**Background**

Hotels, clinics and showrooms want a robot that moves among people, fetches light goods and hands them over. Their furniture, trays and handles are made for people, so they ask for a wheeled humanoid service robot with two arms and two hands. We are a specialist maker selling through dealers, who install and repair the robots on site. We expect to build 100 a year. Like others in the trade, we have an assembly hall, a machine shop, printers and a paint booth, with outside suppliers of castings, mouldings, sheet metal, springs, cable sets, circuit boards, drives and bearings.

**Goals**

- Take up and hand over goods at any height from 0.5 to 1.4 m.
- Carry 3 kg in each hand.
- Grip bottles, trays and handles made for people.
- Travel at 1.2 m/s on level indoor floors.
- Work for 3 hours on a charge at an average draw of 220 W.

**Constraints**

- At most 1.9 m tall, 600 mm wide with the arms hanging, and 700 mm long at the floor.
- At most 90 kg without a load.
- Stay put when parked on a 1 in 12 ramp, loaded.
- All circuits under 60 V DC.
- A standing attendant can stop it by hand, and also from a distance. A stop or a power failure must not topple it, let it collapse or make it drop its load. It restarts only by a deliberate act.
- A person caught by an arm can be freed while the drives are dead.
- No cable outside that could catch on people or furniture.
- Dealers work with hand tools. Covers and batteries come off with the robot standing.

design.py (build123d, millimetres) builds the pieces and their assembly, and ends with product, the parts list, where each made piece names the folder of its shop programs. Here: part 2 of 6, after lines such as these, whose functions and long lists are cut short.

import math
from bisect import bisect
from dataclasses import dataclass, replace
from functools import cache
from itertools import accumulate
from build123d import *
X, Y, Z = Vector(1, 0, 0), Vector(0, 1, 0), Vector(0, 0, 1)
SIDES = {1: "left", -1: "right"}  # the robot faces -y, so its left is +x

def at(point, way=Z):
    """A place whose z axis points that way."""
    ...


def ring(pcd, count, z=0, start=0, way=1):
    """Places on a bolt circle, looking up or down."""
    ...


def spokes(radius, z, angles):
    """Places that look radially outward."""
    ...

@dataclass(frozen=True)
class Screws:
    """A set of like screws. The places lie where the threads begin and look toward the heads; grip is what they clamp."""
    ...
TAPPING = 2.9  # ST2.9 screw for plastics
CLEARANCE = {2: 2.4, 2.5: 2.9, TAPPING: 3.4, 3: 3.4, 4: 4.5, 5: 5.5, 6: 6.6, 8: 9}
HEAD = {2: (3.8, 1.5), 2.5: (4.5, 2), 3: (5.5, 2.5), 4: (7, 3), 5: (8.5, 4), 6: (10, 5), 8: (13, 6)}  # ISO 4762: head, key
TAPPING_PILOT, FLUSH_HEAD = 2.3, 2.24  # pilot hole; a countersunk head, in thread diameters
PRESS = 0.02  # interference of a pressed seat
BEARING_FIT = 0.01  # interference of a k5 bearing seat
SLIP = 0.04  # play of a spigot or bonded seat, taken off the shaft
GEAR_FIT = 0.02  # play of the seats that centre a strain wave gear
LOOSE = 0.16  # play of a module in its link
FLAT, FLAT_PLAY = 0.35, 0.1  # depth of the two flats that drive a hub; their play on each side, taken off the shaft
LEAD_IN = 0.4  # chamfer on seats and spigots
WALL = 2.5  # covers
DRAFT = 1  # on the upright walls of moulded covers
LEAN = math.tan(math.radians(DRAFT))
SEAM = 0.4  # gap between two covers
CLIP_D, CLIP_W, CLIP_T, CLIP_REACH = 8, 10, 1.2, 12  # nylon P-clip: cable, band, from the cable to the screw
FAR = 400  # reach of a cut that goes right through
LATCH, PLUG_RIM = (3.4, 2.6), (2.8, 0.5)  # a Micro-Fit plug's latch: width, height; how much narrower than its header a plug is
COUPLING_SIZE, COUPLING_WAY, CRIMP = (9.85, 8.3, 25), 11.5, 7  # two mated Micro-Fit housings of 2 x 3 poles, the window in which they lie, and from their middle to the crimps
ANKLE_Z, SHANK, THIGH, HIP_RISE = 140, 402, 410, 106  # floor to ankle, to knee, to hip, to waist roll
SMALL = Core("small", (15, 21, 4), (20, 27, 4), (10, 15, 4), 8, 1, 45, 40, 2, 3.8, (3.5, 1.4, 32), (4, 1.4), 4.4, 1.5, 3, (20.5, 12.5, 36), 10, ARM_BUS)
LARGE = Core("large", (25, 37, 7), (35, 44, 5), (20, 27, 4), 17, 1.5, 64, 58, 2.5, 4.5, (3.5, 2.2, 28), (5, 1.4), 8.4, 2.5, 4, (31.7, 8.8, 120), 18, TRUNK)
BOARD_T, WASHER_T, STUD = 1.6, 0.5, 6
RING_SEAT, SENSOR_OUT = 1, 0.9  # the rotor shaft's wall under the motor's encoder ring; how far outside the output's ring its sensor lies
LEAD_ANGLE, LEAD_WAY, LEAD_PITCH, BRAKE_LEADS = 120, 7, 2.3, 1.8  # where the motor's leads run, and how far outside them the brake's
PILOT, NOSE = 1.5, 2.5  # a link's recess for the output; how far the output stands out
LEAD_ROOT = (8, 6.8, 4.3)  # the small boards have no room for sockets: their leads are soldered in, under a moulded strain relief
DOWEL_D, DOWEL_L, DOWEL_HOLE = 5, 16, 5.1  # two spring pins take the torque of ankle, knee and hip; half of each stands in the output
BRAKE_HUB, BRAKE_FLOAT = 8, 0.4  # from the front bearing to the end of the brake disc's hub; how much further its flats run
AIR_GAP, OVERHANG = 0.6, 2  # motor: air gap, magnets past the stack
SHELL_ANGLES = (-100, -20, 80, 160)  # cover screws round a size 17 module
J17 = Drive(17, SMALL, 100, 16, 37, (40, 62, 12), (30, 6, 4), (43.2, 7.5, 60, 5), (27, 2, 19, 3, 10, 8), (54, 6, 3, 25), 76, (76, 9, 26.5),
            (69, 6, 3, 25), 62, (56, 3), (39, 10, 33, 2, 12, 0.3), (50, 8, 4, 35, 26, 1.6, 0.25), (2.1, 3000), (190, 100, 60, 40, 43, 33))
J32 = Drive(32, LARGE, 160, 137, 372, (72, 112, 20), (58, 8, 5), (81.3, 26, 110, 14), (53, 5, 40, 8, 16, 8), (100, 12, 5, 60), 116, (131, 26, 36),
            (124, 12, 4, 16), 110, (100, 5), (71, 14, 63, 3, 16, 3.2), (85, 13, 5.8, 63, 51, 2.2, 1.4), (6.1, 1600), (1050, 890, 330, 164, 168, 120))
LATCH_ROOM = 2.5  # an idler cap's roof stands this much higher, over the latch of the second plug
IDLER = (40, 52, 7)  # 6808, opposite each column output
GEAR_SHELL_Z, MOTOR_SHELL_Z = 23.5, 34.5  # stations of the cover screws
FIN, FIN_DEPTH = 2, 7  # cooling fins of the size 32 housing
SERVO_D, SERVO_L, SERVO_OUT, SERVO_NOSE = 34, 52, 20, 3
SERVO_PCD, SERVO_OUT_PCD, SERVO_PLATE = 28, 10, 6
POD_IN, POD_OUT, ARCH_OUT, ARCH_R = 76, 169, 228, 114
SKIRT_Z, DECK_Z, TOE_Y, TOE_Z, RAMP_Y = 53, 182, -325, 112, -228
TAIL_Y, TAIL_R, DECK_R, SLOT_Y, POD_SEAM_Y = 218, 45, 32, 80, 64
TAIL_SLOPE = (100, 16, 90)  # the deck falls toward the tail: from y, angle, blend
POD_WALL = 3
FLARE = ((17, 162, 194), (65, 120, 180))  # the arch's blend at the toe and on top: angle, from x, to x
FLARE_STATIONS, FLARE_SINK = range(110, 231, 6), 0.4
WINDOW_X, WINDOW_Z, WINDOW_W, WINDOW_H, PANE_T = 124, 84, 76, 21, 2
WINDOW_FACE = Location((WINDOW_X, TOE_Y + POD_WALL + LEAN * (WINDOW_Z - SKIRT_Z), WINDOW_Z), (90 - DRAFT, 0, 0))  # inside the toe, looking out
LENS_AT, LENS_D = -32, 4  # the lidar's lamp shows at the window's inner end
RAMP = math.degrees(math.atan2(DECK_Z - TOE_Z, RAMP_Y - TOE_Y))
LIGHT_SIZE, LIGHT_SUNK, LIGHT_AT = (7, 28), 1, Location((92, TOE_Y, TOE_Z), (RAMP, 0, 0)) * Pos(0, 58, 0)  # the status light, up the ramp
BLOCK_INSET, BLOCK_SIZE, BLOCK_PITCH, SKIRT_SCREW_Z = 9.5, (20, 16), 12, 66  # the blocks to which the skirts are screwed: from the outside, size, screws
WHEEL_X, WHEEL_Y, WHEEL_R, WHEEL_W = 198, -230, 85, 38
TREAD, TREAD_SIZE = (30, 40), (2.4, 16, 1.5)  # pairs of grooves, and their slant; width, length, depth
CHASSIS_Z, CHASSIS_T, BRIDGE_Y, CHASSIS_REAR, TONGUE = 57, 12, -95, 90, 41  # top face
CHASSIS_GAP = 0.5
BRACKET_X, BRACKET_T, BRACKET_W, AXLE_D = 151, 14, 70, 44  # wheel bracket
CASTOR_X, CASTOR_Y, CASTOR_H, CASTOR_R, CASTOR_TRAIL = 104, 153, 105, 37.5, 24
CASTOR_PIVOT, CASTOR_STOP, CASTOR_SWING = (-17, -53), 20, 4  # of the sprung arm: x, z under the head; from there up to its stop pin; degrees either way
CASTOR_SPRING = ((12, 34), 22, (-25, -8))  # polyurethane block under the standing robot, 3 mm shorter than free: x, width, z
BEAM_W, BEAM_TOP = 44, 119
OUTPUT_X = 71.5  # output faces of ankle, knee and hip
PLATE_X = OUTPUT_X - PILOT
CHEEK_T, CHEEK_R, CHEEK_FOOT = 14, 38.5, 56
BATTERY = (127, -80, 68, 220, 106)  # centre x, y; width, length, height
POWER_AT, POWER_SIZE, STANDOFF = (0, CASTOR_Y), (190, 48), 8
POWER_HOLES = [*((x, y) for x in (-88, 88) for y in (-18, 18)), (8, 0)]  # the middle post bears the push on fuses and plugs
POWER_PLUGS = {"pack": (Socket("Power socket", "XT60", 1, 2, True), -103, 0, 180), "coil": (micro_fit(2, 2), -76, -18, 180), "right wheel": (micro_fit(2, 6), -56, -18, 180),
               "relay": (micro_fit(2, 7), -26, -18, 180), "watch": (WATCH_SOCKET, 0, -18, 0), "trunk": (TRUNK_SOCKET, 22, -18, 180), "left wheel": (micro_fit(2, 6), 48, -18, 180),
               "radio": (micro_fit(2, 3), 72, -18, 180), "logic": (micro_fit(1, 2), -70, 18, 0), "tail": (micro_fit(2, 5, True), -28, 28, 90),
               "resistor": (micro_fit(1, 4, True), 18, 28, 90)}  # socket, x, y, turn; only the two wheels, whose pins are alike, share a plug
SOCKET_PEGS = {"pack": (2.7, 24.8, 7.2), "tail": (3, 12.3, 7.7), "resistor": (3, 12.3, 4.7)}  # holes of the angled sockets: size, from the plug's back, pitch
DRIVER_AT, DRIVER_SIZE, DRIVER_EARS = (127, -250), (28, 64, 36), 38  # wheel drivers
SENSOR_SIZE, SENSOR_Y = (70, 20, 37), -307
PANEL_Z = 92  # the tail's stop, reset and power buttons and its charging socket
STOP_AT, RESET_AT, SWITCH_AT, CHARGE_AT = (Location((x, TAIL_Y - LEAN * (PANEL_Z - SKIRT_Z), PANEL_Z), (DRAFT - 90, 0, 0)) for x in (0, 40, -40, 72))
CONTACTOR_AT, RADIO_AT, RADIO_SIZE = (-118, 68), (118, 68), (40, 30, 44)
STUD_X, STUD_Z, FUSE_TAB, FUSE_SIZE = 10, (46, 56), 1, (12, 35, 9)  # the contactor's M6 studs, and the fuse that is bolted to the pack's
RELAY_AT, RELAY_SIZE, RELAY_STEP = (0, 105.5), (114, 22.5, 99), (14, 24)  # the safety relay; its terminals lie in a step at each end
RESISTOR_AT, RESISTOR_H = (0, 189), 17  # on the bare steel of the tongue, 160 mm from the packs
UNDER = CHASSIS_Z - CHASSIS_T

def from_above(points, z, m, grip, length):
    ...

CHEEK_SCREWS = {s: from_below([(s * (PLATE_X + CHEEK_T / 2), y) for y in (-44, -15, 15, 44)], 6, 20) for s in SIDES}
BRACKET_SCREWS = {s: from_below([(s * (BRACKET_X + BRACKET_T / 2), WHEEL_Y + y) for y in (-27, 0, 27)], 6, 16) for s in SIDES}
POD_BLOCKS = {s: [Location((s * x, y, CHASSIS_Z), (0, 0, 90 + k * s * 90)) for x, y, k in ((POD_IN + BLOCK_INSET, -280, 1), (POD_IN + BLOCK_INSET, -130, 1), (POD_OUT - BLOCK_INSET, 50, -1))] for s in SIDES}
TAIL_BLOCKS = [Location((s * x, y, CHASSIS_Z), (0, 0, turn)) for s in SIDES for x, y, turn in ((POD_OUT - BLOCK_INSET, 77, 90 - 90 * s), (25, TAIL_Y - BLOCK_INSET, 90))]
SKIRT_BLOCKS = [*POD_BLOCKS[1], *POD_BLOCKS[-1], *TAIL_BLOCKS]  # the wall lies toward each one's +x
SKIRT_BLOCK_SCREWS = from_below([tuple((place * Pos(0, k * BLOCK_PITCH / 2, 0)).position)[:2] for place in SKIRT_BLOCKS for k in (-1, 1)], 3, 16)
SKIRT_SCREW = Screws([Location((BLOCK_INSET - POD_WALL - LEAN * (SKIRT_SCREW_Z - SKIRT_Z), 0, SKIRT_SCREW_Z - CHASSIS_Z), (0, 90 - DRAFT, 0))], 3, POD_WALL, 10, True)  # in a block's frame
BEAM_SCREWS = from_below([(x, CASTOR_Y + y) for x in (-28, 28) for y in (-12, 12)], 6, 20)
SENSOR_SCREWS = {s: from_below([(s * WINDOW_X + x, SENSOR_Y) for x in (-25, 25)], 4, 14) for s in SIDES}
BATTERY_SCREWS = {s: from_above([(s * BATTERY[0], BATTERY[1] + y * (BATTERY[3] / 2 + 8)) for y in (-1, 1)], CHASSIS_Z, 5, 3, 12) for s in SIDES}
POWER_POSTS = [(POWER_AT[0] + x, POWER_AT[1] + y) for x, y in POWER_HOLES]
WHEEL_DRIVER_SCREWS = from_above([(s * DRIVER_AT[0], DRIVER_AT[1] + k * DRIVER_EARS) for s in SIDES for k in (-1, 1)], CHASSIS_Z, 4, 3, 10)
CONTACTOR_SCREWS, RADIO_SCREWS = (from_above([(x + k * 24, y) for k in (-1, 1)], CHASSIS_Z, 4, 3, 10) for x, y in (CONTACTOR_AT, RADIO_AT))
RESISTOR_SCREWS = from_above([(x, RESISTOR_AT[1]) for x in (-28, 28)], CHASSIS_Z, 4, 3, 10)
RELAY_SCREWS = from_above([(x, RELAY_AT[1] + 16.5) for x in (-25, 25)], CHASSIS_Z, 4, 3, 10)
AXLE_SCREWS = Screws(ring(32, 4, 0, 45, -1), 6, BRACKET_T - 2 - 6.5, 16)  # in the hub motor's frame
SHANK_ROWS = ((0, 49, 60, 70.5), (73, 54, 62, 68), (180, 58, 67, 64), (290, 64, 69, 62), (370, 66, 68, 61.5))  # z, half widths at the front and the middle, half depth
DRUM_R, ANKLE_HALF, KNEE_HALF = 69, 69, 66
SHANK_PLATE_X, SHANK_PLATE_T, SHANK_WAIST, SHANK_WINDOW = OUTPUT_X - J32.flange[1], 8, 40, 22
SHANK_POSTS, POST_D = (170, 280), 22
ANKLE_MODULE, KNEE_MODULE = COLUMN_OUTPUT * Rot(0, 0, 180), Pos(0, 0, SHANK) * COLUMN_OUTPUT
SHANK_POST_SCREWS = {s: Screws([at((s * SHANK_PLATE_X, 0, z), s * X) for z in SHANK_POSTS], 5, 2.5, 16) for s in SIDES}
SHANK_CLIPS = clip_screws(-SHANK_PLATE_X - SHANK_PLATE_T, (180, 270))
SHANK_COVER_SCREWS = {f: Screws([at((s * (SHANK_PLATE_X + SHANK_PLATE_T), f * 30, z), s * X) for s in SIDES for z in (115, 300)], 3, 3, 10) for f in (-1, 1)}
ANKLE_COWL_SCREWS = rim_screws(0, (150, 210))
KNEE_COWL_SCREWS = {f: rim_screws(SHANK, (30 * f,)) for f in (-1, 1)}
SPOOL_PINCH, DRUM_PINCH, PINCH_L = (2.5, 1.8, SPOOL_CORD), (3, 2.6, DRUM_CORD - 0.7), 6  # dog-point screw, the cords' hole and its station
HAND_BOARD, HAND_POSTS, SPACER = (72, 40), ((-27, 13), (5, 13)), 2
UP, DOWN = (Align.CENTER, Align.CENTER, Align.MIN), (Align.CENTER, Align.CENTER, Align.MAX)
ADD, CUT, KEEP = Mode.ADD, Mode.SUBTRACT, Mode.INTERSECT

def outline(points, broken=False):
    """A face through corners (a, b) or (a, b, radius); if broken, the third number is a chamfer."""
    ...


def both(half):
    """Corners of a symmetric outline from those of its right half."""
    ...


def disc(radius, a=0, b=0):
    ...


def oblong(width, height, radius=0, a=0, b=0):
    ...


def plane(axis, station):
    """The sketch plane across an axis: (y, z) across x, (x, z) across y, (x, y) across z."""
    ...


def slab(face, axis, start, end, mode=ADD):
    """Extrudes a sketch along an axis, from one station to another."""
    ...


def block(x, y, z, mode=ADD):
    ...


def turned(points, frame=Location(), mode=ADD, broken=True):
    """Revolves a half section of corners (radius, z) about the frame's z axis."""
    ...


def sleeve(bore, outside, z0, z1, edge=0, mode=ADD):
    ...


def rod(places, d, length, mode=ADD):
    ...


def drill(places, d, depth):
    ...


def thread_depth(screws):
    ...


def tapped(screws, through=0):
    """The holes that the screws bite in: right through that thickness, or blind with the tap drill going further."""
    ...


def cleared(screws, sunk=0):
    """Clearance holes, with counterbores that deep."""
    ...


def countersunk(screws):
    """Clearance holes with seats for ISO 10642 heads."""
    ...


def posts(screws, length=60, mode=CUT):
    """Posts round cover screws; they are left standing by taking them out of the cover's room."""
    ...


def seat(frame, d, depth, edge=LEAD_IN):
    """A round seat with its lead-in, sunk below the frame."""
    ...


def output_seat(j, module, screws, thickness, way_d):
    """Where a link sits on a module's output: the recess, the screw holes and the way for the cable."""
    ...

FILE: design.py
def dowelled_seat(j, module, screws, thickness):
    output_seat(j, module, screws, thickness, 22)
    rod([module * place for place in j.dowels], DOWEL_HOLE, DOWEL_L + thickness, CUT)


def section(z, x0, x1, y0, y1, front, back, count=24):
    """A closed curve across z; fullness 2 is an ellipse, 4 nearly square."""
    fine = []
    for k in range(721):
        c, s = math.cos(math.pi / 2 + k * math.pi / 360), math.sin(math.pi / 2 + k * math.pi / 360)
        n = back if s > 0 else front
        reach = (abs(c) ** n + abs(s) ** n) ** (-1 / n)
        fine.append(Vector((x0 + x1 + (x1 - x0) * reach * c) / 2, (y0 + y1 + (y1 - y0) * reach * s) / 2, z))
    run = [0, *accumulate((b - a).length for a, b in zip(fine, fine[1:]))]
    spots = [(bisect(run, s := run[-1] * k / count) - 1, s) for k in range(count)]
    points = [fine[i] + (fine[i + 1] - fine[i]) * ((s - run[i]) / (run[i + 1] - run[i])) for i, s in spots]
    return Wire([Edge.make_spline(points, periodic=True, parameters=list(range(count + 1)))])


def even(rows, count):
    """Rows at even steps, on curves that pass through the given ones and never overshoot them."""
    steps = [math.hypot(b[0] - a[0], max(abs(v - u) for u, v in zip(a[1:5], b[1:5]))) for a, b in zip(rows, rows[1:])]
    rates = [[(v - u) / h for u, v in zip(a, b)] for a, b, h in zip(rows, rows[1:], steps)]
    slopes = [rates[0], *([2 * p * q / (p + q) if p * q > 0 else 0 for p, q in zip(a, b)] for a, b in zip(rates, rates[1:])), rates[-1]]
    out = []
    for i in range(count):
        s, k = i * sum(steps) / (count - 1), 0
        while k < len(steps) - 1 and s > steps[k]:
            s, k = s - steps[k], k + 1
        t, h = s / steps[k], steps[k]
        out.append([(1 + 2 * t) * (1 - t) ** 2 * a + t * (1 - t) ** 2 * h * p + t * t * (3 - 2 * t) * b + t * t * (t - 1) * h * q
                    for a, b, p, q in zip(rows[k], rows[k + 1], slopes[k], slopes[k + 1])])
    return out


@cache
def skin(rows, wall=0, ends=(0, 0), count=16):
    """A smooth solid through rows (z, x0, x1, y0, y1, fullness in front, behind). With a wall it lies that far inside, and its ends are moved in by ends."""
    stations = even(rows, count)
    if wall:
        fine, low, high = even(rows, 600), rows[0][0], rows[-1][0]
        for row in stations:
            row[0] = low + ends[0] + (row[0] - low) * (high - ends[1] - low - ends[0]) / (high - low)
            near = [(r, math.sqrt(wall**2 - (r[0] - row[0]) ** 2)) for r in fine if abs(r[0] - row[0]) < abs(wall)]
            for i, way in ((1, 1), (2, -1), (3, 1), (4, -1)):
                way *= math.copysign(1, wall)
                row[i] = way * max(way * r[i] + reach for r, reach in near)
    return Solid.make_loft([section(*row) for row in stations])


def half(f, y=0):
    """Keeps the front (f = -1) or the back of a cover."""
    block((-FAR, FAR), (y - f * 2 * FAR, y + f * SEAM / 2), (-2 * FAR, 2 * FAR), CUT)


def mirrored(shape, about=Plane.YZ):
    with BuildPart() as part:
        mirror(shape, about)
    return part.part


# ================================================================ standard parts


def make_screw(m, length):
    """ISO 4762 cap screw, or a pan-head screw for plastics. Those in modules and links are of class 12.9 and go in with thread locker."""
    with BuildPart() as screw:
        if m == TAPPING:
            turned([(0, -length), (0.3, -length), (m / 2, 2.3 - length), (m / 2, 0), (2.75, 0), (2.75, 2.4, 0.9), (0, 2.4)])
            for width, depth in ((3, 0.7), (0.7, 3)):
                slab(oblong(width, depth), "z", 1, 2.4, CUT)
        else:
            across, key = HEAD[m]
            turned([(0, -length), (m / 2, -length, 0.1 * m), (m / 2, 0), (across / 2, 0), (across / 2, m, 0.1 * m), (0, m)])
            slab(hexagon(key), "z", 0.45 * m, m, CUT)
    return screw.part


def hexagon(flats):
    return outline([(flats / math.sqrt(3) * math.cos(k * math.pi / 3), flats / math.sqrt(3) * math.sin(k * math.pi / 3)) for k in range(6)])


def make_flush_screw(m, length):
    head = FLUSH_HEAD * m / 2
    with BuildPart() as screw:
        turned([(0, -length), (m / 2, -length, 0.1 * m), (m / 2, m / 2 - head), (head, 0), (0, 0)])
        slab(hexagon(2 * m / 3), "z", -0.44 * m, 0, CUT)
    return screw.part


def make_set_screw(m, length):
    with BuildPart() as screw:
        turned([(0, -length), (m / 2, -length, 0.12 * m), (m / 2, 0), (0, 0)])
        slab(hexagon(0.45 * m), "z", -0.39 * length, 0, CUT)
    return screw.part


def make_pinch_screw(m):
    """ISO 4028; its dog reaches the floor of a hole that the tap can't."""
    dog = (m - 1) / 2
    with BuildPart() as screw:
        turned([(0, -PINCH_L), (dog, -PINCH_L), (dog, m / 2 - PINCH_L), (m / 2, m / 2 - PINCH_L, 0.12 * m), (m / 2, 0), (0, 0)])
        slab(hexagon(m / 2), "z", -2, 0, CUT)
    return screw.part


def make_spacer():
    with BuildPart() as spacer:
        sleeve(2.7, 5, 0, SPACER)
    return spacer.part


def make_pin(d, length):
    with BuildPart() as pin:
        turned([(0, 0), (d / 2, 0, 0.1 * d), (d / 2, length, 0.1 * d), (0, length)])
    return pin.part


def make_spring_pin(d, length):
    """ISO 8752, drawn as it sits in its hole."""
    with BuildPart() as pin:
        turned([(d / 2 - 1, 0), (d / 2, 0, 0.5), (d / 2, length, 0.5), (d / 2 - 1, length)])
        block((-0.3, 0.3), (-d, 0), (0, length), CUT)
    return pin.part


def make_standoff(m, length, stud):
    with BuildPart() as standoff:
        slab(hexagon(m + 2.5), "z", 0, length)
        rod([Pos(0, 0, -stud)], m, stud)
        drill([Pos(0, 0, length)], m, 6)
    return standoff.part


def make_cable_clip():
    """The screw's hole is on the z axis."""
    outer = CLIP_D / 2 + CLIP_T
    with BuildPart() as band:
        slab(disc(outer, -CLIP_REACH, outer), "y", -CLIP_W / 2, CLIP_W / 2)
        slab(outline(both([(CLIP_W / 2, -CLIP_REACH), (CLIP_W / 2, CLIP_W / 2, 4)])).rotate(Axis.Z, -90), "z", 0, 2 * CLIP_T)
        slab(disc(CLIP_D / 2, -CLIP_REACH, outer), "y", -CLIP_W, CLIP_W, CUT)
        rod([Location()], 4.4, 2 * CLIP_T, CUT)
    return band.part


def race_d(bearing):
    return bearing[0] + 0.32 * (bearing[1] - bearing[0])


def make_bearing_inner(bearing):
    with BuildPart() as race:
        sleeve(bearing[0], race_d(bearing), 0, bearing[2], 0.2)
    return race.part


def make_bearing_outer(bearing):
    """The outer ring with its balls and seals."""
    bore, outside, width = bearing
    inside, land = race_d(bearing) / 2 + 0.05, (outside - 0.3 * (outside - bore)) / 2
    with BuildPart() as race:
        turned([(inside, 0.3), (land, 0.3), (land, 0), (outside / 2, 0, 0.2), (outside / 2, width, 0.2), (land, width), (land, width - 0.3), (inside, width - 0.3)])
    return race.part


# ================================================================ joint modules


def make_output_ring(j):
    """Inner ring of the crossed roller bearing: the module's output flange."""
    face, _, width = j.bearing
    bore, middle = j.core.inner[0] / 2, (width + NOSE) / 2
    with BuildPart() as output:
        turned([(bore, 0, LEAD_IN), (face / 2, 0, LEAD_IN), (face / 2, 1.5 - middle), (face / 2 + 1.5, -middle), (face / 2, -1.5 - middle),
                (face / 2, 0.8 - width), (j.boss[0] / 2, 0.8 - width), (j.boss[0] / 2, -width), (bore, -width)])
        drill(j.output_screws(0, 0).places, j.output[2], output_depth(j))
        drill(j.boss_screws.places, j.boss[3], thread_depth(j.boss_screws))
        if j.core is LARGE:
            rod(j.dowels, DOWEL_HOLE, DOWEL_L, CUT)
    return output.part


def output_depth(j):
    return 2.2 * j.output[2]


def make_output_bearing(j):
    """Outer ring of the crossed roller bearing, with rollers and lip seal."""
    face, outside, width = j.bearing
    inside, middle = face / 2 + 0.05, (width + NOSE) / 2
    with BuildPart() as race:
        turned([(inside, -NOSE), (outside / 2, -NOSE, LEAD_IN), (outside / 2, -width, LEAD_IN), (j.gear[0] / 2 + 1, -width), (j.gear[0] / 2 + 1, 0.8 - width),
                (inside, 0.8 - width), (inside, -1.5 - middle), (inside + 1.5, -middle), (inside, 1.5 - middle)])
        rod(j.tie_screws.places, CLEARANCE[j.tie[2]], j.spline1, CUT)
        rod(j.tie_screws.heads, HEAD[j.tie[2]][0] + 0.3, width, CUT)
    return race.part


def make_flexspline(j):
    r, t, low, boss = 0.4965 * j.gear[0], 0.012 * j.gear[0], -j.bearing[2], j.boss[0] / 2
    with BuildPart() as cup:
        turned([(j.core.inner[0] / 2, low), (boss, low), (boss, low - t / 2), (r - t / 2, low - t / 2, 3 * t), (r - t / 2, t - j.spline0), (r, -j.spline0), (r, -j.spline1),
                (r - 1.5 * t, -j.spline1), (r - 1.5 * t, low - 1.5 * t, 2.5 * t), (boss, low - 1.5 * t), (boss, low - j.boss[1]), (j.core.inner[0] / 2, low - j.boss[1], 0.3)])
        cleared(j.boss_screws)
    return cup.part


def make_circular_spline(j):
    with BuildPart() as spline:
        sleeve(1.002 * j.gear[0], j.gear[2] - GEAR_FIT, -j.spline1, -j.spline0, 0.3)
        cleared(j.tie_screws)
    return spline.part


def flatted_bore(d, z0, z1):
    slab(disc(d / 2) & oblong(d - 2 * FLAT, d + 1), "z", z0, z1, CUT)


def make_wave_generator(j):
    """Cam and thin ball bearing; the ellipse of a few tenths is drawn round."""
    pitch, top, bottom = j.gear[0], -j.spline0 - 0.3, 0.2 - j.spline1
    with BuildPart() as plug:
        sleeve(j.core.inner[0], 0.95 * pitch, bottom, top, 0.2)
        flatted_bore(j.core.front[0] - 1, bottom, top)
        sleeve(0.76 * pitch, 0.88 * pitch, bottom, bottom + 1.5, mode=CUT)
    return plug.part


def make_gear_housing(j):
    """Centres the output bearing, the circular spline and the motor housing on one axis, and carries the mounting flange."""
    _, outside, width = j.bearing
    flange, z0, z1 = j.flange
    top, bottom, barrel, room, spline = 3 - width, -j.spline1 - 2, (j.barrel - LOOSE) / 2, j.gear[0] / 2 + 1.5, j.gear[2] / 2
    rim = [(barrel, -z0), (flange / 2, -z0, LEAD_IN), (flange / 2, -z1, LEAD_IN), (barrel, -z1)] if flange > j.barrel else []
    with BuildPart() as housing:
        turned([((outside + GEAR_FIT) / 2, top, LEAD_IN), (barrel, top, LEAD_IN), *rim, (barrel, bottom, LEAD_IN), (spline, bottom, LEAD_IN),
                (spline, -j.spline0), (room, -j.spline0), (room, -width), ((outside + GEAR_FIT) / 2, -width)])
        cleared(j.tie_screws)
        cleared(j.mount_screws())
        if j is J17:
            drill(spokes(j.barrel / 2, -GEAR_SHELL_Z, SHELL_ANGLES), 2, 9)
    return housing.part


def make_wire_tube(j):
    """Its flange is the washer of the flexspline's screws; its far end carries the output encoder."""
    c, boss = j.core, -j.bearing[2] - j.boss[1]
    bore, journal, under, end = c.tube_bore / 2, c.inner[0] / 2, -j.bearing[2] - j.boss_screws.grip, -j.ring1
    shoulder = c.inner[2] - j.inner1
    with BuildPart() as tube:
        turned([(bore, -j.bearing[2] + 5, 0.3), (journal - GEAR_FIT / 2, -j.bearing[2] + 5, 0.3), (journal - GEAR_FIT / 2, boss), (j.boss[0] / 2, boss), (j.boss[0] / 2, under), (journal + 0.4, under),
                (journal + 0.4, shoulder), (journal + BEARING_FIT / 2, shoulder), (journal + BEARING_FIT / 2, end, 0.3), (bore, end, 0.3)])
        cleared(j.boss_screws)
    return tube.part


def make_motor_housing(j):
    """Holds the front rotor bearing between a lip and the brake, and the bonded stator."""
    c, (stator, *_, rim, _) = j.core, j.motor
    outer, spigot, face, rear = j.outer, j.spigot, -j.spline1, -j.cover0
    step = [(spigot, face - 2.2), (outer, face - 2.2, 0.3)] if j.body > j.gear[2] else []
    lip, recess, brake, coils = c.front[1] / 2 - 0.8, face - 0.7, j.brake[0] / 2 + 1, -j.brake0 - j.brake[1]
    with BuildPart() as housing:
        turned([(lip, recess), (j.gear[0] / 2 + 1, recess), (j.gear[0] / 2 + 1, face), (spigot, face, LEAD_IN), *step, (outer, rear, LEAD_IN),
                (stator / 2 + 0.025, rear, LEAD_IN), (stator / 2 + 0.025, -j.stack0), (stator / 2 - rim + 0.6, -j.stack0), (stator / 2 - rim + 0.6, coils), (brake, coils),
                (brake, -j.brake0), (c.front[1] / 2, -j.brake0, 0.3), (c.front[1] / 2, -j.front0), (lip, -j.front0)])
        if j is J32:
            for k in range(5):
                sleeve(j.body - 2 * FIN_DEPTH, j.body + 1, face - 16 - 2 * FIN * k - FIN, face - 16 - 2 * FIN * k, mode=CUT)
        lead_way(j, j.brake[0] / 2 - 4, coils + 2.5, rear)
        tapped(j.tie_screws)
        tapped(Screws(j.back_screws(0, 0).places, j.back[1], 0, 2.3 * j.back[1] + 1))
        tapped(j.brake_screws, j.brake0 + recess)
        if j is J17:
            drill(spokes(j.body / 2, -MOTOR_SHELL_Z, SHELL_ANGLES), 2, 11.5)
    return housing.part


def hub_d(j):
    """The rotor shaft's seat for the brake disc."""
    return j.core.front[0] + 2


def make_brake_body(j):
    """Coil, springs, armature and back plate of the power-off brake."""
    outside, long, pcd, m, _, _ = j.brake
    bore = j.core.front[1] - 1.5
    with BuildPart() as brake:
        sleeve(bore, outside, -j.brake0 - long, -j.brake0, 0.2)
        sleeve(bore - 1, pcd - m - 1, -j.brake0 - 4.1, -j.brake0 - 1.9, mode=CUT)
        cleared(j.brake_screws, m + 1)
    return brake.part


def make_brake_disc(j):
    """It floats on the shaft's two flats, so that the armature clamps it against the back plate."""
    with BuildPart() as lining:
        sleeve(hub_d(j), j.brake[2] - j.brake[3] - 2, -j.brake0 - 4, -j.brake0 - 2)
        sleeve(j.core.inner[0], hub_d(j) + 2, -j.brake0 - BRAKE_HUB, -j.brake0 - 1)
        flatted_bore(hub_d(j), -j.brake0 - BRAKE_HUB, -j.brake0)
        turned([(0, 0), (hub_d(j) / 2 + LEAD_IN, 0), (hub_d(j) / 2 - 2 * FLAT, LEAD_IN + 2 * FLAT), (0, LEAD_IN + 2 * FLAT)], Pos(0, 0, -j.brake0 - BRAKE_HUB), CUT)
    return lining.part


def make_stator(j):
    outside, stack, _, bore, *_ = j.motor
    with BuildPart() as stator:
        sleeve(bore, outside, -j.stack1, -j.stack0, 0.2)
        with Locations(*ring(bore, 18, -j.stack1)):
            Box(2.4, 1.2, stack, align=UP, mode=CUT)
    return stator.part


def make_windings(j):
    outside, _, tall, bore, _, rim, _ = j.motor
    inner, outer = bore / 2 + 1.3, outside / 2 - rim
    with BuildPart() as coils:
        for z, way in ((-j.stack0, 1), (-j.stack1, -1)):
            turned([(inner, z), (outer, z), (outer, z + way * tall, 0.3 * tall), (inner, z + way * tall, 0.3 * tall)])
    return coils.part


def make_rotor(j):
    with BuildPart() as rotor:
        sleeve(j.motor[4], j.motor[3] - 2 * AIR_GAP, -j.stack1 - OVERHANG, OVERHANG - j.stack0, 0.2)
    return rotor.part


def shaft_flats(j):
    """For wave generator and brake disc: distance from the axis, and the depths from and to which they run."""
    return [(d / 2 - FLAT - FLAT_PLAY, start, end) for d, start, end in ((j.core.front[0] - 1, j.spline0 + 0.3, j.spline1 - 0.2), (hub_d(j), j.brake0, j.brake0 + BRAKE_HUB + BRAKE_FLOAT))]


def make_rotor_shaft(j):
    """Seats from the front: wave generator, bearing, brake disc, rotor, bearing, encoder ring.
    Its end is short and bored out, so that its steel leaves the output's encoder ring its field."""
    c, end = j.core, -j.cover1
    bore, front, rear, hub, rotor = c.inner[0] / 2 + 0.75, (c.front[0] + BEARING_FIT) / 2, (c.rear[0] + BEARING_FIT) / 2, (hub_d(j) - SLIP) / 2, (j.motor[4] - SLIP) / 2
    magnets, inner, cam = -j.stack1 - OVERHANG, c.inner[1] / 2, (c.front[0] - 1 + PRESS) / 2
    with BuildPart() as shaft:
        turned([(bore, -j.spline0 - 0.3), (cam, -j.spline0 - 0.3, 0.3), (cam, 0.2 - j.spline1), (front, 0.2 - j.spline1), (front, -j.brake0), (hub, -j.brake0, 0.3),
                (hub, OVERHANG - j.stack0), (rotor, OVERHANG - j.stack0, LEAD_IN), (rotor, magnets), (rotor + 1, magnets), (rotor + 1, magnets - 0.8), (rear + 1, magnets - 0.8),
                (rear + 1, -j.rear0), (rear, -j.rear0), (rear, end, 0.3), (rear - RING_SEAT, end), (rear - RING_SEAT, -j.inner1), (inner, -j.inner1, 0.3),
                (inner, c.inner[2] - j.inner1), (inner - 0.7, c.inner[2] - j.inner1), (inner - 0.7, c.inner[2] - j.inner1 + 0.5), (bore, c.inner[2] - j.inner1 + 0.5)])
        for x, start, stop in shaft_flats(j):
            for s in SIDES:
                block((s * x, s * FAR), (-FAR, FAR), (-start, -stop), CUT)
    return shaft.part


def lead_r(j):
    """Where the motor's and the brake's leads meet the board."""
    return j.core.board_pcd / 2 - 1


def lead_way(j, start, z0, z1):
    """A radial slot that reaches 2 mm past the stator."""
    end = j.motor[0] / 2 + 2
    slab(Rot(0, 0, LEAD_ANGLE) * oblong(end - start, LEAD_WAY, LEAD_WAY / 2, (start + end) / 2), "z", z0, z1, CUT)


def make_end_cover(j):
    """Closes the motor, holds the rear bearing and carries the board on a raised ring."""
    c = j.core
    outer, pilot, boss, seat_r = j.outer, (j.motor[0] - SLIP) / 2, c.rear[1] / 2 + 2.5, c.rear[1] / 2
    floor, rim, inside = c.lip - j.cover1, (c.board_d + 1 - 2 * SLIP) / 2, c.board_pcd / 2 - c.board_m
    with BuildPart() as cover:
        turned([(seat_r, -j.rear0 - 0.3, 0.3), (boss, -j.rear0 - 0.3), (boss, -j.cover0), (pilot - 1.2, -j.cover0), (pilot - 1.2, 1 - j.cover0), (pilot, 1 - j.cover0, 0.3), (pilot, -j.cover0),
                (outer, -j.cover0), (outer, -j.cover1), (rim, -j.cover1), (rim, -j.board0, 0.3), (inside, -j.board0), (inside, -j.cover1),
                (seat_r - 1.5, -j.cover1), (seat_r - 1.5, floor), (seat_r, floor)])
        cleared(j.back_screws(0, 0))
        tapped(j.board_screws, j.board0 - j.cover0 + 1)
        lead_way(j, lead_r(j) - 3.5, -j.rear0, -j.board0)
    return cover.part


def make_wave_washer(c):
    with BuildPart() as washer:
        sleeve(c.rear[1] - 2.6, c.rear[1] - 0.4, 0, WASHER_T)  # its waves are drawn as a flat ring of their working height
    return washer.part


def motor_ring_d(c):
    """The end cover passes over it."""
    return c.rear[1] - 3.4


def make_encoder_ring(bore, outside, thick):
    with BuildPart() as magnet:
        sleeve(bore + 0.05, outside, 0, thick)  # bonded on
    return magnet.part


def make_driver_board(c):
    with BuildPart() as board:
        sleeve(c.inner[0] + 1, c.board_d, 0, BOARD_T)
        rod(ring(c.board_pcd, 3, 0, 60), c.board_m + 0.2, BOARD_T, CUT)
    return board.part


def make_cable_bush(d, length):
    """Slit, so that it is sprung over the lead once the plug has passed."""
    with BuildPart() as bush:
        sleeve(d - 2.5, d - SLIP, 0, length, 0.4)
        block((-0.25, 0.25), (0, d), (0, length), CUT)
    return bush.part


def make_socket(kind):
    out = kind.mated - kind.depth
    with BuildPart() as socket:
        with Locations(kind.back):
            Box(kind.length - PLUG_RIM[0], kind.width - PLUG_RIM[1], out, align=DOWN)
            block((-kind.length / 2, kind.length / 2), (-kind.width / 2, kind.width / 2), (-kind.mated, -out))
            if kind.series == "Micro-Fit+":
                block((-LATCH[0] / 2, LATCH[0] / 2), (0, kind.width / 2 + LATCH[1]), (-out - 4, -1))
    return socket.part


def make_lead_root():
    """The lead leaves at the origin, along +x."""
    length, width, height = LEAD_ROOT
    with BuildPart() as root:
        slab(oblong(length, width, 0.8, -length / 2), "z", 0, height)
    return root.part


def make_coupling():
    """Plug and socket of two leads, mated and latched, with the cores in their cavities."""
    width, height, length = COUPLING_SIZE
    with BuildPart() as pair:
        slab(oblong(height, width, 0.6), "z", -length / 2, length / 2)
        slab(oblong(FAR, FAR) - oblong(height - 1, width - 1), "z", 4, 4.5, CUT)
        block((0, height / 2 + LATCH[1]), (-LATCH[0] / 2, LATCH[0] / 2), (-2, 9))
        rod([Pos(0, 0, -length / 2)], 2 * bundle_r(SMALL) + 0.2, length, CUT)
    return pair.part


def bus_ends(c):
    """On a driver board: where the lead through the cap and the lead through the tube leave, each along its +x."""
    outer, inner, angle = c.leads
    return Pos(outer, 0, 0), Rot(0, 0, angle) * Location((inner, 0, 0), (0, 0, 180))


def idler_station():
    """Depth of the idler bearing's inner face below a column output."""
    return OUTPUT_X + PLATE_X


def make_cap(j, idler=False):
    """Covers the board; a slot over each end of the bus lets it out, and leaves a plug's latch under the finger.
    On the column it runs on as the axle of the idler bearing, and the second plug is drawn inward and out through that axle's bore."""
    c, length = j.core, j.length + LATCH_ROOM * idler
    outer, bell, inside, ceiling = j.outer, (j.bell - LOOSE) / 2, (c.board_d + 1) / 2, c.roof - length
    axle, shoulder, way = (IDLER[0] + BEARING_FIT) / 2, -idler_station(), 15 if idler else c.inner[0] / 2 + 3
    stub = [(axle + 2, -length), (axle + 2, shoulder), (axle, shoulder), (axle, shoulder - IDLER[2], LEAD_IN), (way, shoulder - IDLER[2])] if idler else [(way, -length)]
    with BuildPart() as cap:
        turned([(inside, -j.cover1, 0.3), (outer, -j.cover1), (outer, -j.seat, 0.3), (bell, -j.seat), (bell, -length, LEAD_IN), *stub, (way, ceiling), (inside, ceiling)])
        cleared(j.back_screws(0, 0))
        start, corner = (axle + 2.5, 5.2) if idler else (0, 3)
        slab(oblong(j.body, c.slot, corner, start + j.body / 2), "z", -j.seat, -length, CUT)
        slab(oblong(12, c.slot, corner, outer + 3), "z", -j.cover1, -j.seat, CUT)
        if not idler:
            slab(cap_window(c), "z", ceiling, -length, CUT)
    return cap.part


def cap_window(c):
    """In a cap's roof, over the lead through the tube."""
    reach = c.board_pcd / 2 + (1.5 if c is SMALL else -4)
    return Rot(0, 0, -c.leads[2]) * oblong(reach, c.slot - 2, 3, reach / 2)


def make_servo_case():
    with BuildPart() as case:
        turned([(0, -4), (SERVO_OUT / 2 + 0.1, -4), (SERVO_OUT / 2 + 0.1, 0), (SERVO_D / 2, 0, 0.5), (SERVO_D / 2, -SERVO_L, 2), (0, -SERVO_L)])
        drill(servo_screws().places, 2.5, 6)
    return case.part


def make_servo_output():
    with BuildPart() as output:
        turned([(0, -3.9), (SERVO_OUT / 2, -3.9), (SERVO_OUT / 2, SERVO_NOSE, 0.3), (0, SERVO_NOSE)])
        drill(horn_screws(0, 0).places, 3, 6)
    return output.part


def servo_screws(plate=SERVO_PLATE):
    return Screws(ring(SERVO_PCD, 4, 0, 45), 2.5, plate, 2 * math.ceil(plate / 2) + 4)


def horn_screws(grip, length):
    return Screws(ring(SERVO_OUT_PCD, 3, SERVO_NOSE), 3, grip, length)


def servo_seat(frame, plate=SERVO_PLATE):
    rod([frame], SERVO_OUT + 1, plate, CUT)
    cleared(servo_screws(plate).on(frame))


# ================================================================ base


def chassis_outline(grow=0):
    inner, outer = POD_IN + POD_WALL + CHASSIS_GAP - grow, POD_OUT - POD_WALL - CHASSIS_GAP + grow
    front, rear = TOE_Y + POD_WALL + CHASSIS_GAP - grow, TAIL_Y - POD_WALL - CHASSIS_GAP + grow
    return outline(both([(inner, BRIDGE_Y - grow, 8), (inner, front, 3), (outer, front, 3), (outer, CHASSIS_REAR + grow, 4), (TONGUE + grow, CHASSIS_REAR + grow, 8), (TONGUE + grow, rear, 8)]))


def make_chassis():
    """Steel keeps the weight low; the castors swing in the two rear corners."""
    with BuildPart() as chassis:
        slab(chassis_outline(), "z", UNDER, CHASSIS_Z)
        for screws in (BEAM_SCREWS, SKIRT_BLOCK_SCREWS, *(group[s] for s in SIDES for group in (CHEEK_SCREWS, BRACKET_SCREWS, SENSOR_SCREWS))):
            cleared(screws, CHASSIS_T - screws.grip)
        for screws in (WHEEL_DRIVER_SCREWS, RESISTOR_SCREWS, RELAY_SCREWS, CONTACTOR_SCREWS, RADIO_SCREWS, *BATTERY_SCREWS.values()):
            tapped(screws, CHASSIS_T)
    return chassis.part


def ankle_output_screws():
    return J32.output_screws(7, 16)


def idler_seat(z, thickness):
    """The idler bearing's seat in a plate on the right side."""
    place = at((-PLATE_X, 0, z), X)
    seat(place, IDLER[1], IDLER[2])
    drill([place], IDLER[1] - 4, thickness)


def make_ankle_cheek(s):
    """The left cheek takes the ankle's output, the right one its idler bearing."""
    with BuildPart() as cheek:
        with BuildSketch(plane("x", s * PLATE_X)):
            with Locations((0, ANKLE_Z)):
                Circle(CHEEK_R)
            add(outline(both([(CHEEK_FOOT, CHASSIS_Z), (CHEEK_FOOT, CHASSIS_Z + 24, 10), (CHEEK_R, ANKLE_Z - 20, 30), (CHEEK_R, ANKLE_Z)])))
        extrude(amount=s * CHEEK_T)
        if s > 0:
            dowelled_seat(J32, Pos(0, 0, ANKLE_Z) * ANKLE_MODULE, ankle_output_screws(), CHEEK_T)
        else:
            idler_seat(ANKLE_Z, CHEEK_T)
        tapped(CHEEK_SCREWS[s])
    return cheek.part


def wheel_frame(s):
    """The hub motor's own frame: z runs outward from the end of its axle."""
    return Location((s * (BRACKET_X + BRACKET_T - 2), WHEEL_Y, WHEEL_R), (0, s * 90, 0))


def make_wheel_bracket():
    with BuildPart() as bracket:
        slab(outline([(WHEEL_Y + y, *rest) for y, *rest in both([(BRACKET_W / 2, CHASSIS_Z), (BRACKET_W / 2, WHEEL_R + 28, 20)])]), "x", BRACKET_X, BRACKET_X + BRACKET_T)
        seat(wheel_frame(1) * Pos(0, 0, 2), AXLE_D + SLIP, 2)
        drill([wheel_frame(1)], 12.5, BRACKET_T)
        cleared(AXLE_SCREWS.on(wheel_frame(1)), 6.5)
        tapped(BRACKET_SCREWS[1].only(slice(0, 3, 2)))
        tapped(BRACKET_SCREWS[1].only(slice(1, 2)))
    return bracket.part


def wheel_span():
    start = WHEEL_X - WHEEL_W / 2 - (BRACKET_X + BRACKET_T - 2)
    return start, start + WHEEL_W


def make_hub_stator():
    start, end = wheel_span()
    with BuildPart() as stator:
        turned([(0, 0), (AXLE_D / 2, 0, LEAD_IN), (AXLE_D / 2, start + 5), (52, start + 5), (52, end - 7), (0, end - 7)])
        drill(AXLE_SCREWS.places, AXLE_SCREWS.m, 13)
    return stator.part


def make_hub_wheel():
    """Rotor shell and solid tyre with a herringbone tread."""
    (start, end), (count, slant), (width, length, depth) = wheel_span(), TREAD, TREAD_SIZE
    with BuildPart() as wheel:
        turned([(AXLE_D / 2 + 0.05, start + 1), (62, start + 1), (63, start), (WHEEL_R, start, 7), (WHEEL_R, end, 7), (63, end), (62, end - 2), (0, end - 2),
                (0, end - 6.9), (52.5, end - 6.9), (52.5, start + 4.9), (AXLE_D / 2 + 0.05, start + 4.9)], broken=False)
        for k in SIDES:
            with Locations(*(place * Rot(0, 0, k * slant) for place in spokes(WHEEL_R - depth, (start + end + k * length) / 2, [(n + k / 4) * 360 / count for n in range(count)]))):
                Box(length, width, 2 * depth, align=UP, mode=CUT)
    return wheel.part

def make_castor_beam():
    """Its arms reach over the castors; the window clears the stop button."""
    end = CASTOR_X + BEAM_W / 2
    with BuildPart() as beam:
        slab(outline(both([(TONGUE, CHASSIS_Z), (TONGUE, CASTOR_H, 12), (end, CASTOR_H), (end, BEAM_TOP, 4)])), "y", CASTOR_Y - BEAM_W / 2, CASTOR_Y + BEAM_W / 2)
        slab(oblong(40, 34, 10, 0, PANEL_Z - 3), "y", 0, FAR, CUT)
        drill([Pos(s * CASTOR_X, CASTOR_Y, BEAM_TOP) for s in SIDES], 10, BEAM_TOP - CASTOR_H)
        tapped(BEAM_SCREWS)
        tapped(from_above(POWER_POSTS, BEAM_TOP, 3, 0, STUD))
    return beam.part


def make_castor_head():
    with BuildPart() as head:
        turned([(0, 14), (5, 14, 0.8), (5, 0), (18, 0, 1), (18, -4), (6, -4), (6, -8.2), (9, -8.2), (9, -10), (0, -10)])
    return head.part


def make_castor_fork():
    """Swivel plate and legs, with the arm's pivot and its stop pin."""
    (x, z), ((_, rear), _, (_, under)) = CASTOR_PIVOT, CASTOR_SPRING
    with BuildPart() as fork:
        slab(outline([(-26, -19, 4), (rear + 2, -19, 6), (rear + 2, 19, 6), (-26, 19, 4)]), "z", under, -4.1)
        rod([Pos(0, 0, under)], 12.1, 4, CUT)
        for s in SIDES:
            slab(outline([(x - 5, under), (16, under), (x + 8, z - 8, 6), (x - 8, z - 8, 6)]), "y", s * 16.5, s * 19)
            for rise, d in ((0, 8), (CASTOR_STOP, 5)):
                rod([at((x, s * 13.5, z + rise), s * Y)], d, 3)
    return fork.part


def make_castor_arm():
    """Carries the axle, and bears on the spring with a bridge over the wheel."""
    (x, z), ((front, rear), _, (top, _)), axle = CASTOR_PIVOT, CASTOR_SPRING, CASTOR_R - CASTOR_H
    with BuildPart() as arm:
        slab(outline([(x - 7.5, z - 8, 6), (CASTOR_TRAIL + 9, axle - 9, 8), (rear, top), (x - 7.5, top - 1, 6)]), "y", -16, 16)
        block((-FAR, FAR), (-13.5, 13.5), (-FAR, top - 3), CUT)
        block((-FAR, front), (-13.5, 13.5), (-FAR, 0), CUT)
        rod([at((CASTOR_TRAIL, -16, axle), Y)], 8, 32)
        for rise, d in ((0, 8.1), (CASTOR_STOP, 5 + round(2 * CASTOR_STOP * math.radians(CASTOR_SWING), 1))):
            rod([at((x, -FAR / 2, z + rise), Y)], d, FAR, CUT)
    return arm.part


def make_castor_spring():
    (front, rear), width, (low, high) = CASTOR_SPRING
    with BuildPart() as spring:
        slab(oblong(rear - front, width, 5, (front + rear) / 2), "z", low, high)
    return spring.part


def make_castor_wheel():
    with BuildPart() as wheel:
        turned([(4.05, -13.4), (8, -13.4), (8, -12), (CASTOR_R, -12, 6), (CASTOR_R, 12, 6), (8, 12), (8, 13.4), (4.05, 13.4)], at((CASTOR_TRAIL, 0, CASTOR_R - CASTOR_H), Y), broken=False)
    return wheel.part


def ease(value, start, end):
    t = min(max((value - start) / (end - start), 0), 1)
    return t * t * (3 - 2 * t)


def arch_point(x, angle, inset):
    """At an angle from straight ahead, the arch's radius eases from the pod's side view to the drum's."""
    cos, sin = lambda a: math.cos(math.radians(a)), lambda a: math.sin(math.radians(a))
    ramp, straight = 90 - RAMP, cos(angle - min(max(angle, 3 * DRAFT), 180 - 3 * DRAFT))
    reaches = [((WHEEL_Y - TOE_Y) * cos(facing) + (z - WHEEL_R) * sin(facing) - inset) / cos(angle - facing) for facing, z in ((DRAFT, SKIRT_Z), (ramp, TOE_Z)) if abs(angle - facing) < 80]
    pod = min(reaches + [(DECK_Z - WHEEL_R - 1 - inset) / straight] * (angle > ramp)) - FLARE_SINK
    (low, *toe), (high, *top) = FLARE
    start, end = (u + (v - u) * ease(angle, low, high) + 0.4 * inset for u, v in zip(toe, top))
    radius = pod + ((ARCH_R - inset) / straight - pod) * ease(x, start, end)
    return Vector(x, WHEEL_Y - radius * cos(angle), WHEEL_R + radius * sin(angle))


def wheel_arch(inset, crease):
    """A half drum that grows out of ramp and toe. Below the axle it runs on straight."""
    sections = []
    for x in FLARE_STATIONS:
        runs = [[arch_point(x, low + (high - low) * n / count, inset) for n in range(count + 1)] for low, high, count in ((-25, crease, 5), (crease, 205, 20))]
        edges = [Edge.make_spline(run, parameters=list(range(len(run)))) for run in runs]
        sections.append(Face(Wire([*edges, Edge.make_line(runs[1][-1], runs[0][0])])))
    loft(sections)


@cache
def base_body(inset):
    """The left half of the base: toe, ramp and deck, with the wheel's arch blended in."""
    low, slope = SKIRT_Z - inset, (DECK_Z - TOE_Z) / (RAMP_Y - TOE_Y)
    toe, deck, toe_top = TOE_Y + inset, DECK_Z - inset, TOE_Z + inset * (slope - math.hypot(1, slope))
    wall = lambda foot, z: foot - inset - LEAN * (z - SKIRT_Z)
    side = lambda foot: slab(outline([(0, low), (wall(foot, low), low), (wall(foot, FAR), FAR), (0, FAR)]), "y", -FAR, FAR, KEEP)
    start, angle, blend = TAIL_SLOPE
    crest = start - inset * math.tan(math.radians(angle / 2))
    tail = deck - (wall(TAIL_Y, deck) - crest) * math.tan(math.radians(angle))
    with BuildPart() as body:
        slab(outline([(-wall(-TOE_Y, low), low), (wall(TAIL_Y, low), low), (wall(TAIL_Y, tail), tail, TAIL_R - inset), (crest, deck, blend - inset), (-wall(-TOE_Y, deck), deck)]), "x", 0, FAR)
        side(POD_OUT)
        fillet([e for e in body.faces().sort_by(Axis.X)[-1].edges() if e.center().Z > low + 1 and e.center().Y > toe + 5], DECK_R - inset)
        slab(outline([(toe - 10, toe_top - 10 * slope), (toe + (deck - toe_top) / slope, deck, 20 - inset), (0, deck), (0, FAR), (toe - 10, FAR)]), "x", 0, FAR, CUT)
        wheel_arch(inset, math.degrees(math.atan2(toe_top + 0.7 - WHEEL_R, WHEEL_Y - toe - 1)))
        side(ARCH_OUT)
        way = Vector(LEAN, LEAN, 1)
        extrude(Pos(Vector(0, 0, SKIRT_Z) - 20 * way) * outline(both([(POD_IN + inset, -FAR), (POD_IN + inset, SLOT_Y + inset, 6 + inset)])), amount=FAR, dir=way, mode=CUT)
    return body.part


def seam_side(f):
    """Keeps the pod (f = -1) or the tail; the seam leans by the draft."""
    with Locations(Location((0, POD_SEAM_Y + f * SEAM / 2, SKIRT_Z), (DRAFT, 0, 0))):
        Box(2 * FAR, 2 * FAR, 2 * FAR, align=(Align.CENTER, Align.MAX if f > 0 else Align.MIN, Align.CENTER), mode=CUT)


def window_mouth(mode):
    """The lidar's window in the toe, splayed outward."""
    loft([WINDOW_FACE * Pos(0, 0, z) * oblong(WINDOW_W + 2 * z, WINDOW_H + 2 * z, 2.5 + z) for z in (0, POD_WALL + 0.1)], mode=mode)


@cache
def base_shell():
    top = DECK_Z - POD_WALL
    with BuildPart() as shell:
        add(base_body(0))
        add(base_body(POD_WALL), mode=CUT)
        slab(chassis_outline(CHASSIS_GAP - 0.1), "z", 0, CHASSIS_Z, CUT)
        slab(outline(both([(CHEEK_FOOT + 1 + LEAN * CHASSIS_Z, 0), (CHEEK_FOOT + 1 - LEAN * (top - CHASSIS_Z), top)])), "x", PLATE_X, PLATE_X + CHEEK_T + 0.5, CUT)
        window_mouth(CUT)
        loft([LIGHT_AT * Pos(0, 0, z - LIGHT_SUNK) * oblong(*(size + 2 * z for size in LIGHT_SIZE), 3 + z) for z in (0, LIGHT_SUNK + 0.1)], mode=CUT)
    return shell.part


@cache
def make_pod_shell(s):
    if s < 0:
        return mirrored(make_pod_shell(1))
    with BuildPart() as pod:
        add(base_shell())
        seam_side(-1)
        drill([LIGHT_AT], CLEARANCE[3], 2 * POD_WALL)
        for place in POD_BLOCKS[1]:
            countersunk(SKIRT_SCREW.on(place))
    return pod.part


def make_tail_shell():
    with BuildPart() as tail:
        add(base_shell())
        seam_side(1)
        mirror(about=Plane.YZ)
        drill([STOP_AT], 22.3, 10)  # 22 mm panel hole
        drill([CHARGE_AT], 16.3, 10)  # GX16 panel hole
        drill([SWITCH_AT, RESET_AT], 19.2, 10)  # 19 mm panel holes
        for place in TAIL_BLOCKS:
            countersunk(SKIRT_SCREW.on(place))
    return tail.part


def make_skirt_block():
    """It stands on the chassis and takes a screw through the skirt, so the covers come off with the robot standing."""
    wall, (width, height) = BLOCK_INSET - POD_WALL - LEAN * (CHASSIS_Z - SKIRT_Z), BLOCK_SIZE
    with BuildPart() as post:
        slab(outline([(-4.5, 0), (wall, 0), (wall - LEAN * height, height, 1), (-4.5, height, 4)]), "y", -width / 2, width / 2)
        tapped(SKIRT_BLOCK_SCREWS.only(slice(0, 2)).on(SKIRT_BLOCKS[0].inverse()))
        tapped(SKIRT_SCREW, BLOCK_INSET + 4.5)
    return post.part


def make_pod_window():
    with BuildPart() as pane:
        slab(oblong(WINDOW_W + 5, WINDOW_H + 5, 2.5), "z", -PANE_T, 0)
        drill([Pos(LENS_AT, 0, 0)], LENS_D + 0.1, PANE_T)
    return pane.part


def make_light_pipe():
    with BuildPart() as lens:
        turned([(0, -PANE_T), (LENS_D / 2, -PANE_T, 0.3), (LENS_D / 2, 0), (LENS_D / 2 + 0.8, 0), (LENS_D / 2 + 0.8, 1.2, 0.8), (0, 1.2)])
    return lens.part


def make_status_light():
    with BuildPart() as lamp:
        slab(oblong(*(size - 0.2 for size in LIGHT_SIZE), 3), "z", -LIGHT_SUNK, 0.5)
    return lamp.part


def make_range_sensor():
    width, depth, height = SENSOR_SIZE
    with BuildPart() as sensor:
        slab(oblong(width, depth, 3), "z", 0, height)
        for x in (-22, 22):
            drill([at((x, -depth / 2, WINDOW_Z - CHASSIS_Z), -Y)], 11, 1)
        drill(SENSOR_SCREWS[1].on(Pos(-WINDOW_X, -SENSOR_Y, -CHASSIS_Z)).places, 4, 9)
    return sensor.part


def make_battery():
    x, y, width, length, height = BATTERY
    with BuildPart() as pack:
        slab(outline(both([(width / 2, 0, 2), (width / 2, height, 7)])), "y", -length / 2, length / 2)
        slab(oblong(36, length + 30, 5), "z", 0, 3)
        cleared(BATTERY_SCREWS[1].on(Pos(-x, -y, -CHASSIS_Z)))
    return pack.part


def make_power_board():
    with BuildPart() as board:
        slab(oblong(*POWER_SIZE, 3), "z", 0, BOARD_T)
        with Locations(*POWER_HOLES):
            Hole(1.6)
        for name, (d, behind, pitch) in SOCKET_PEGS.items():
            drill([socket_at(POWER_PLUGS, name) * Pos(-behind, s * pitch / 2, 0) for s in SIDES], d, BOARD_T)
    return board.part


def make_wheel_driver():
    width, length, height = DRIVER_SIZE
    with BuildPart() as driver:
        slab(oblong(width - 8, 2 * DRIVER_EARS + 10, 3), "z", 0, 3)
        slab(oblong(width, length, 2), "z", 0, height)
        rod([Pos(0, k * DRIVER_EARS, 0) for k in (-1, 1)], CLEARANCE[4], 3, CUT)
    return driver.part


def contactor_studs():
    """The pack's, then the drives'."""
    return [Pos(k * STUD_X, 0, STUD_Z[0]) for k in (-1, 1)]


def make_contactor():
    with BuildPart() as contactor:
        slab(oblong(58, 16, 5), "z", 0, 3)
        rod([Location()], 38, STUD_Z[0] - 2)
        rod([stud * Pos(0, 0, -2) for stud in contactor_studs()], 12, 2)
        rod(contactor_studs(), 6, STUD_Z[1] - STUD_Z[0])
        rod([Pos(x, 0, 0) for x in (-24, 24)], 4.5, 3, CUT)
    return contactor.part


def make_terminal_fuse():
    """Its tab lies under the stud's nut, so no thin wire is left unfused."""
    width, length, height = FUSE_SIZE
    with BuildPart() as fuse:
        slab(oblong(width, 2 * width, 3, 0, width / 2), "z", 0, FUSE_TAB)
        slab(oblong(width, length - 9, 2, 0, (length + 9) / 2), "z", 0, height)
        rod([Location()], 6.4, FUSE_TAB, CUT)
    return fuse.part


def make_nut():
    """ISO 4032 M6."""
    with BuildPart() as nut:
        slab(hexagon(10), "z", 0, 5.2)
        rod([Location()], 6, 5.2, CUT)
    return nut.part


def make_safety_relay():
    """In its screw-down foot."""
    (length, width, height), (ledge, drop) = RELAY_SIZE, RELAY_STEP
    with BuildPart() as relay:
        slab(outline(both([(length / 2, 0), (length / 2, height - drop), (length / 2 - ledge, height - drop), (length / 2 - ledge, height, 3)])), "y", -width / 2, width / 2)
        slab(oblong(64, width, 4, 0, width / 2), "z", 0, RELAY_SCREWS.grip)
        cleared(RELAY_SCREWS.on(Pos(*RELAY_AT, CHASSIS_Z).inverse()))
    return relay.part


def make_radio_receiver():
    width, depth, height = RADIO_SIZE
    with BuildPart() as receiver:
        slab(oblong(58, 16, 5), "z", 0, 3)
        slab(oblong(width, depth, 3), "z", 0, height)
        rod([Pos(x, 0, 0) for x in (-24, 24)], 4.5, 3, CUT)
    return receiver.part


def make_brake_resistor():
    with BuildPart() as resistor:
        slab(oblong(66, 18, 3), "z", 0, 3)
        slab(outline(both([(8, 3), (8, RESISTOR_H, 4)])), "x", -23, 23)
        rod([Pos(x, 0, 0) for x in (-28, 28)], 4.5, 3, CUT)
    return resistor.part


def make_stop_body():
    with BuildPart() as body:
        turned([(0, 6), (9.05, 6), (9.05, 11), (14.75, 11, 1), (14.75, 0), (11, 0), (11, -14), (0, -14)])
        slab(oblong(15, 15, 1), "z", -47, -14)
    return body.part


def make_stop_head():
    with BuildPart() as head:
        turned([(0, 10.9), (9, 10.9), (9, 20), (20, 20, 2), (20, 35, 6), (0, 35)], broken=False)
    return head.part


def make_switch_body():
    with BuildPart() as body:
        turned([(0, -3.1), (7.35, -3.1), (7.35, 2), (11, 2, 0.8), (11, 0), (9.5, 0), (9.5, -16), (8.5, -16), (8.5, -30), (0, -30)])
        for x in (-4.75, 0, 4.75):
            block((x - 0.25, x + 0.25), (-1.4, 1.4), (-37, -30))
    return body.part


def make_switch_button():
    with BuildPart() as button:
        turned([(0, -0.5), (7.25, -0.5), (7.25, 2.3, 0.25), (0, 2.3)])
    return button.part


def make_key_barrel():
    with BuildPart() as barrel:
        turned([(0, -3), (7.25, -3), (7.25, 2.3, 0.25), (0, 2.3)])
        slab(oblong(8, 2), "z", -2, 2.3, CUT)
    return barrel.part


def make_panel_nut(thread, outside):
    with BuildPart() as nut:
        sleeve(thread, outside, -POD_WALL - 5, -POD_WALL)
    return nut.part


def make_charge_socket():
    with BuildPart() as socket:
        turned([(0, -2), (6.3, -2), (6.3, 7), (8, 7, 0.5), (8, 1.5), (9.5, 1.5), (9.5, 0), (8, 0), (8, -12), (0, -12)])
        rod(ring(6, 2, -2), 1.6, 6)
    return socket.part


# ================================================================ shank


def column_back_screws(j, plate):
    return j.back_screws(plate, 25)


def make_shank_plate(s):
    """The left plate is screwed to the flanges of ankle and knee modules, the right one to their caps."""
    radius = J32.flange[0] / 2
    x0, x1 = s * SHANK_PLATE_X, s * (SHANK_PLATE_X + SHANK_PLATE_T)
    ends = (radius + 14, SHANK_POSTS[0] - 16), (SHANK_POSTS[0] + 16, SHANK_POSTS[1] - 16), (SHANK_POSTS[1] + 16, SHANK - radius - 14)
    with BuildPart() as plate:
        with BuildSketch(plane("x", x0)) as side:
            with Locations((0, 0), (0, SHANK)):
                Circle(radius)
            add(oblong(2 * SHANK_WAIST, SHANK, 0, 0, SHANK / 2))
            fillet([v for v in side.vertices() if abs(abs(v.X) - SHANK_WAIST) < 0.01], 20)
            for low, high in ends:
                add(oblong(2 * SHANK_WINDOW, high - low, 12, 0, (low + high) / 2), mode=CUT)
        extrude(amount=x1 - x0)
        for module in (ANKLE_MODULE, KNEE_MODULE):
            if s > 0:
                seat(module * Pos(0, 0, -J32.flange[1]) * Rot(180, 0, 0), J32.barrel, SHANK_PLATE_T)
                tapped(J32.mount_screws(False).on(module), SHANK_PLATE_T)
            else:
                seat(module * Pos(0, 0, -J32.seat), J32.bell, SHANK_PLATE_T)
                cleared(column_back_screws(J32, SHANK_PLATE_T).on(module))
                with Locations(module * Pos(radius - 10, 0, -J32.seat)):  # the trunk's way to the cap's slot
                    Box(70, LARGE.slot, SHANK_PLATE_T, align=DOWN, mode=CUT)
        cleared(SHANK_POST_SCREWS[s], SHANK_PLATE_T)
        if s < 0:
            tapped(SHANK_CLIPS, SHANK_PLATE_T)
        own = slice(0, 2) if s > 0 else slice(2, 4)
        for f in (-1, 1):
            tapped(SHANK_COVER_SCREWS[f].only(own), SHANK_PLATE_T)
            rim_holes(KNEE_COWL_SCREWS[f].only(slice(0, 1) if s > 0 else slice(1, 2)), s)
        rim_holes(ANKLE_COWL_SCREWS.only(own), s)
    return plate.part


def rim_holes(screws, s):
    tapped(screws, 9 if s > 0 else 0)


def make_post(half_length, screws):
    with BuildPart() as post:
        turned([(0, -half_length), (POST_D / 2, -half_length, 0.5), (POST_D / 2, half_length, 0.5), (0, half_length)])
        tapped(replace(screws, places=[at((0, 0, s * half_length), s * Z) for s in SIDES]))
    return post.part


def make_shank_post():
    return make_post(SHANK_PLATE_X, SHANK_POST_SCREWS[1])


@cache
def shin(wall):
    """Flat in front and behind, crowned at the sides."""
    faces = []
    for k, (z, front, middle, depth) in enumerate(SHANK_ROWS):
        z += {0: -wall, len(SHANK_ROWS) - 1: wall}.get(k, 0)
        with BuildSketch(Plane.XY.offset(z)) as across:
            with BuildLine():
                for s in SIDES:
                    ThreePointArc((s * (front - wall + 1), wall - depth), (s * (middle - wall), 0), (s * (front - wall + 1), depth - wall))
                    Line((wall - front - 1, s * (depth - wall)), (front - wall + 1, s * (depth - wall)))
            make_face()
            fillet(across.vertices(), 4 - wall)
        faces.append(across.sketch.face())
    return Solid.make_loft([face.outer_wire() for face in faces])


def drum(radius, half_width, z, edge, mode=ADD):
    turned([(0, -half_width), (radius, -half_width, edge), (radius, half_width, edge), (0, half_width)], at((0, 0, z), X), mode, broken=False)


def axle_holes(z, j):
    """A column cover's openings for the output bearing on the left and the idler's axle on the right."""
    rod([at((20, 0, z), X)], j.bearing[1] + 1.5, 60, CUT)
    rod([at((-20, 0, z), -X)], IDLER[0] + 6, 60, CUT)


def make_shank_cover(f):
    screws = SHANK_COVER_SCREWS[f]
    with BuildPart() as room:
        add(shin(WALL))
        drum(DRUM_R - WALL - 0.3, ANKLE_HALF - WALL, 0, 0)
        posts(screws)
    with BuildPart() as cover:
        add(shin(0))
        drum(DRUM_R - 0.3, ANKLE_HALF, 0, 2)
        add(room.part, mode=CUT)
        block((-FAR, FAR), (-FAR, FAR), (-FAR, SEAM / 2), CUT)
        half(f)
        for z in (0, SHANK):
            axle_holes(z, J32)
        cleared(screws, 20)
    return cover.part


def make_ankle_cowl():
    with BuildPart() as room:
        drum(DRUM_R - WALL - 0.3, ANKLE_HALF - WALL, 0, 0)
        posts(ANKLE_COWL_SCREWS)
    with BuildPart() as cowl:
        drum(DRUM_R - 0.3, ANKLE_HALF, 0, 2)
        drum(SHANK_ROWS[0][3], SHANK_ROWS[0][1], 0, 1)
        add(room.part, mode=CUT)
        block((-FAR, FAR), (-FAR, FAR), (-SEAM / 2, FAR), CUT)
        axle_holes(0, J32)
        cleared(ANKLE_COWL_SCREWS, 10)
    return cowl.part


def make_knee_cowl(f):
    screws = KNEE_COWL_SCREWS[f]
    with BuildPart() as room:
        drum(DRUM_R - WALL, KNEE_HALF - WALL, SHANK, 0.5)
        posts(screws)
    with BuildPart() as cowl:
        drum(DRUM_R, KNEE_HALF, SHANK, 3)
        add(room.part, mode=CUT)
        block((-FAR, FAR), (-FAR, FAR), (0, SHANK_ROWS[-1][0] + SEAM), CUT)
        half(f)
        axle_holes(SHANK, J32)
        cleared(screws, 10)
    return cowl.part


# ================================================================ thigh


def thigh_output_screws(j):
    return j.output_screws(3.5, 12)
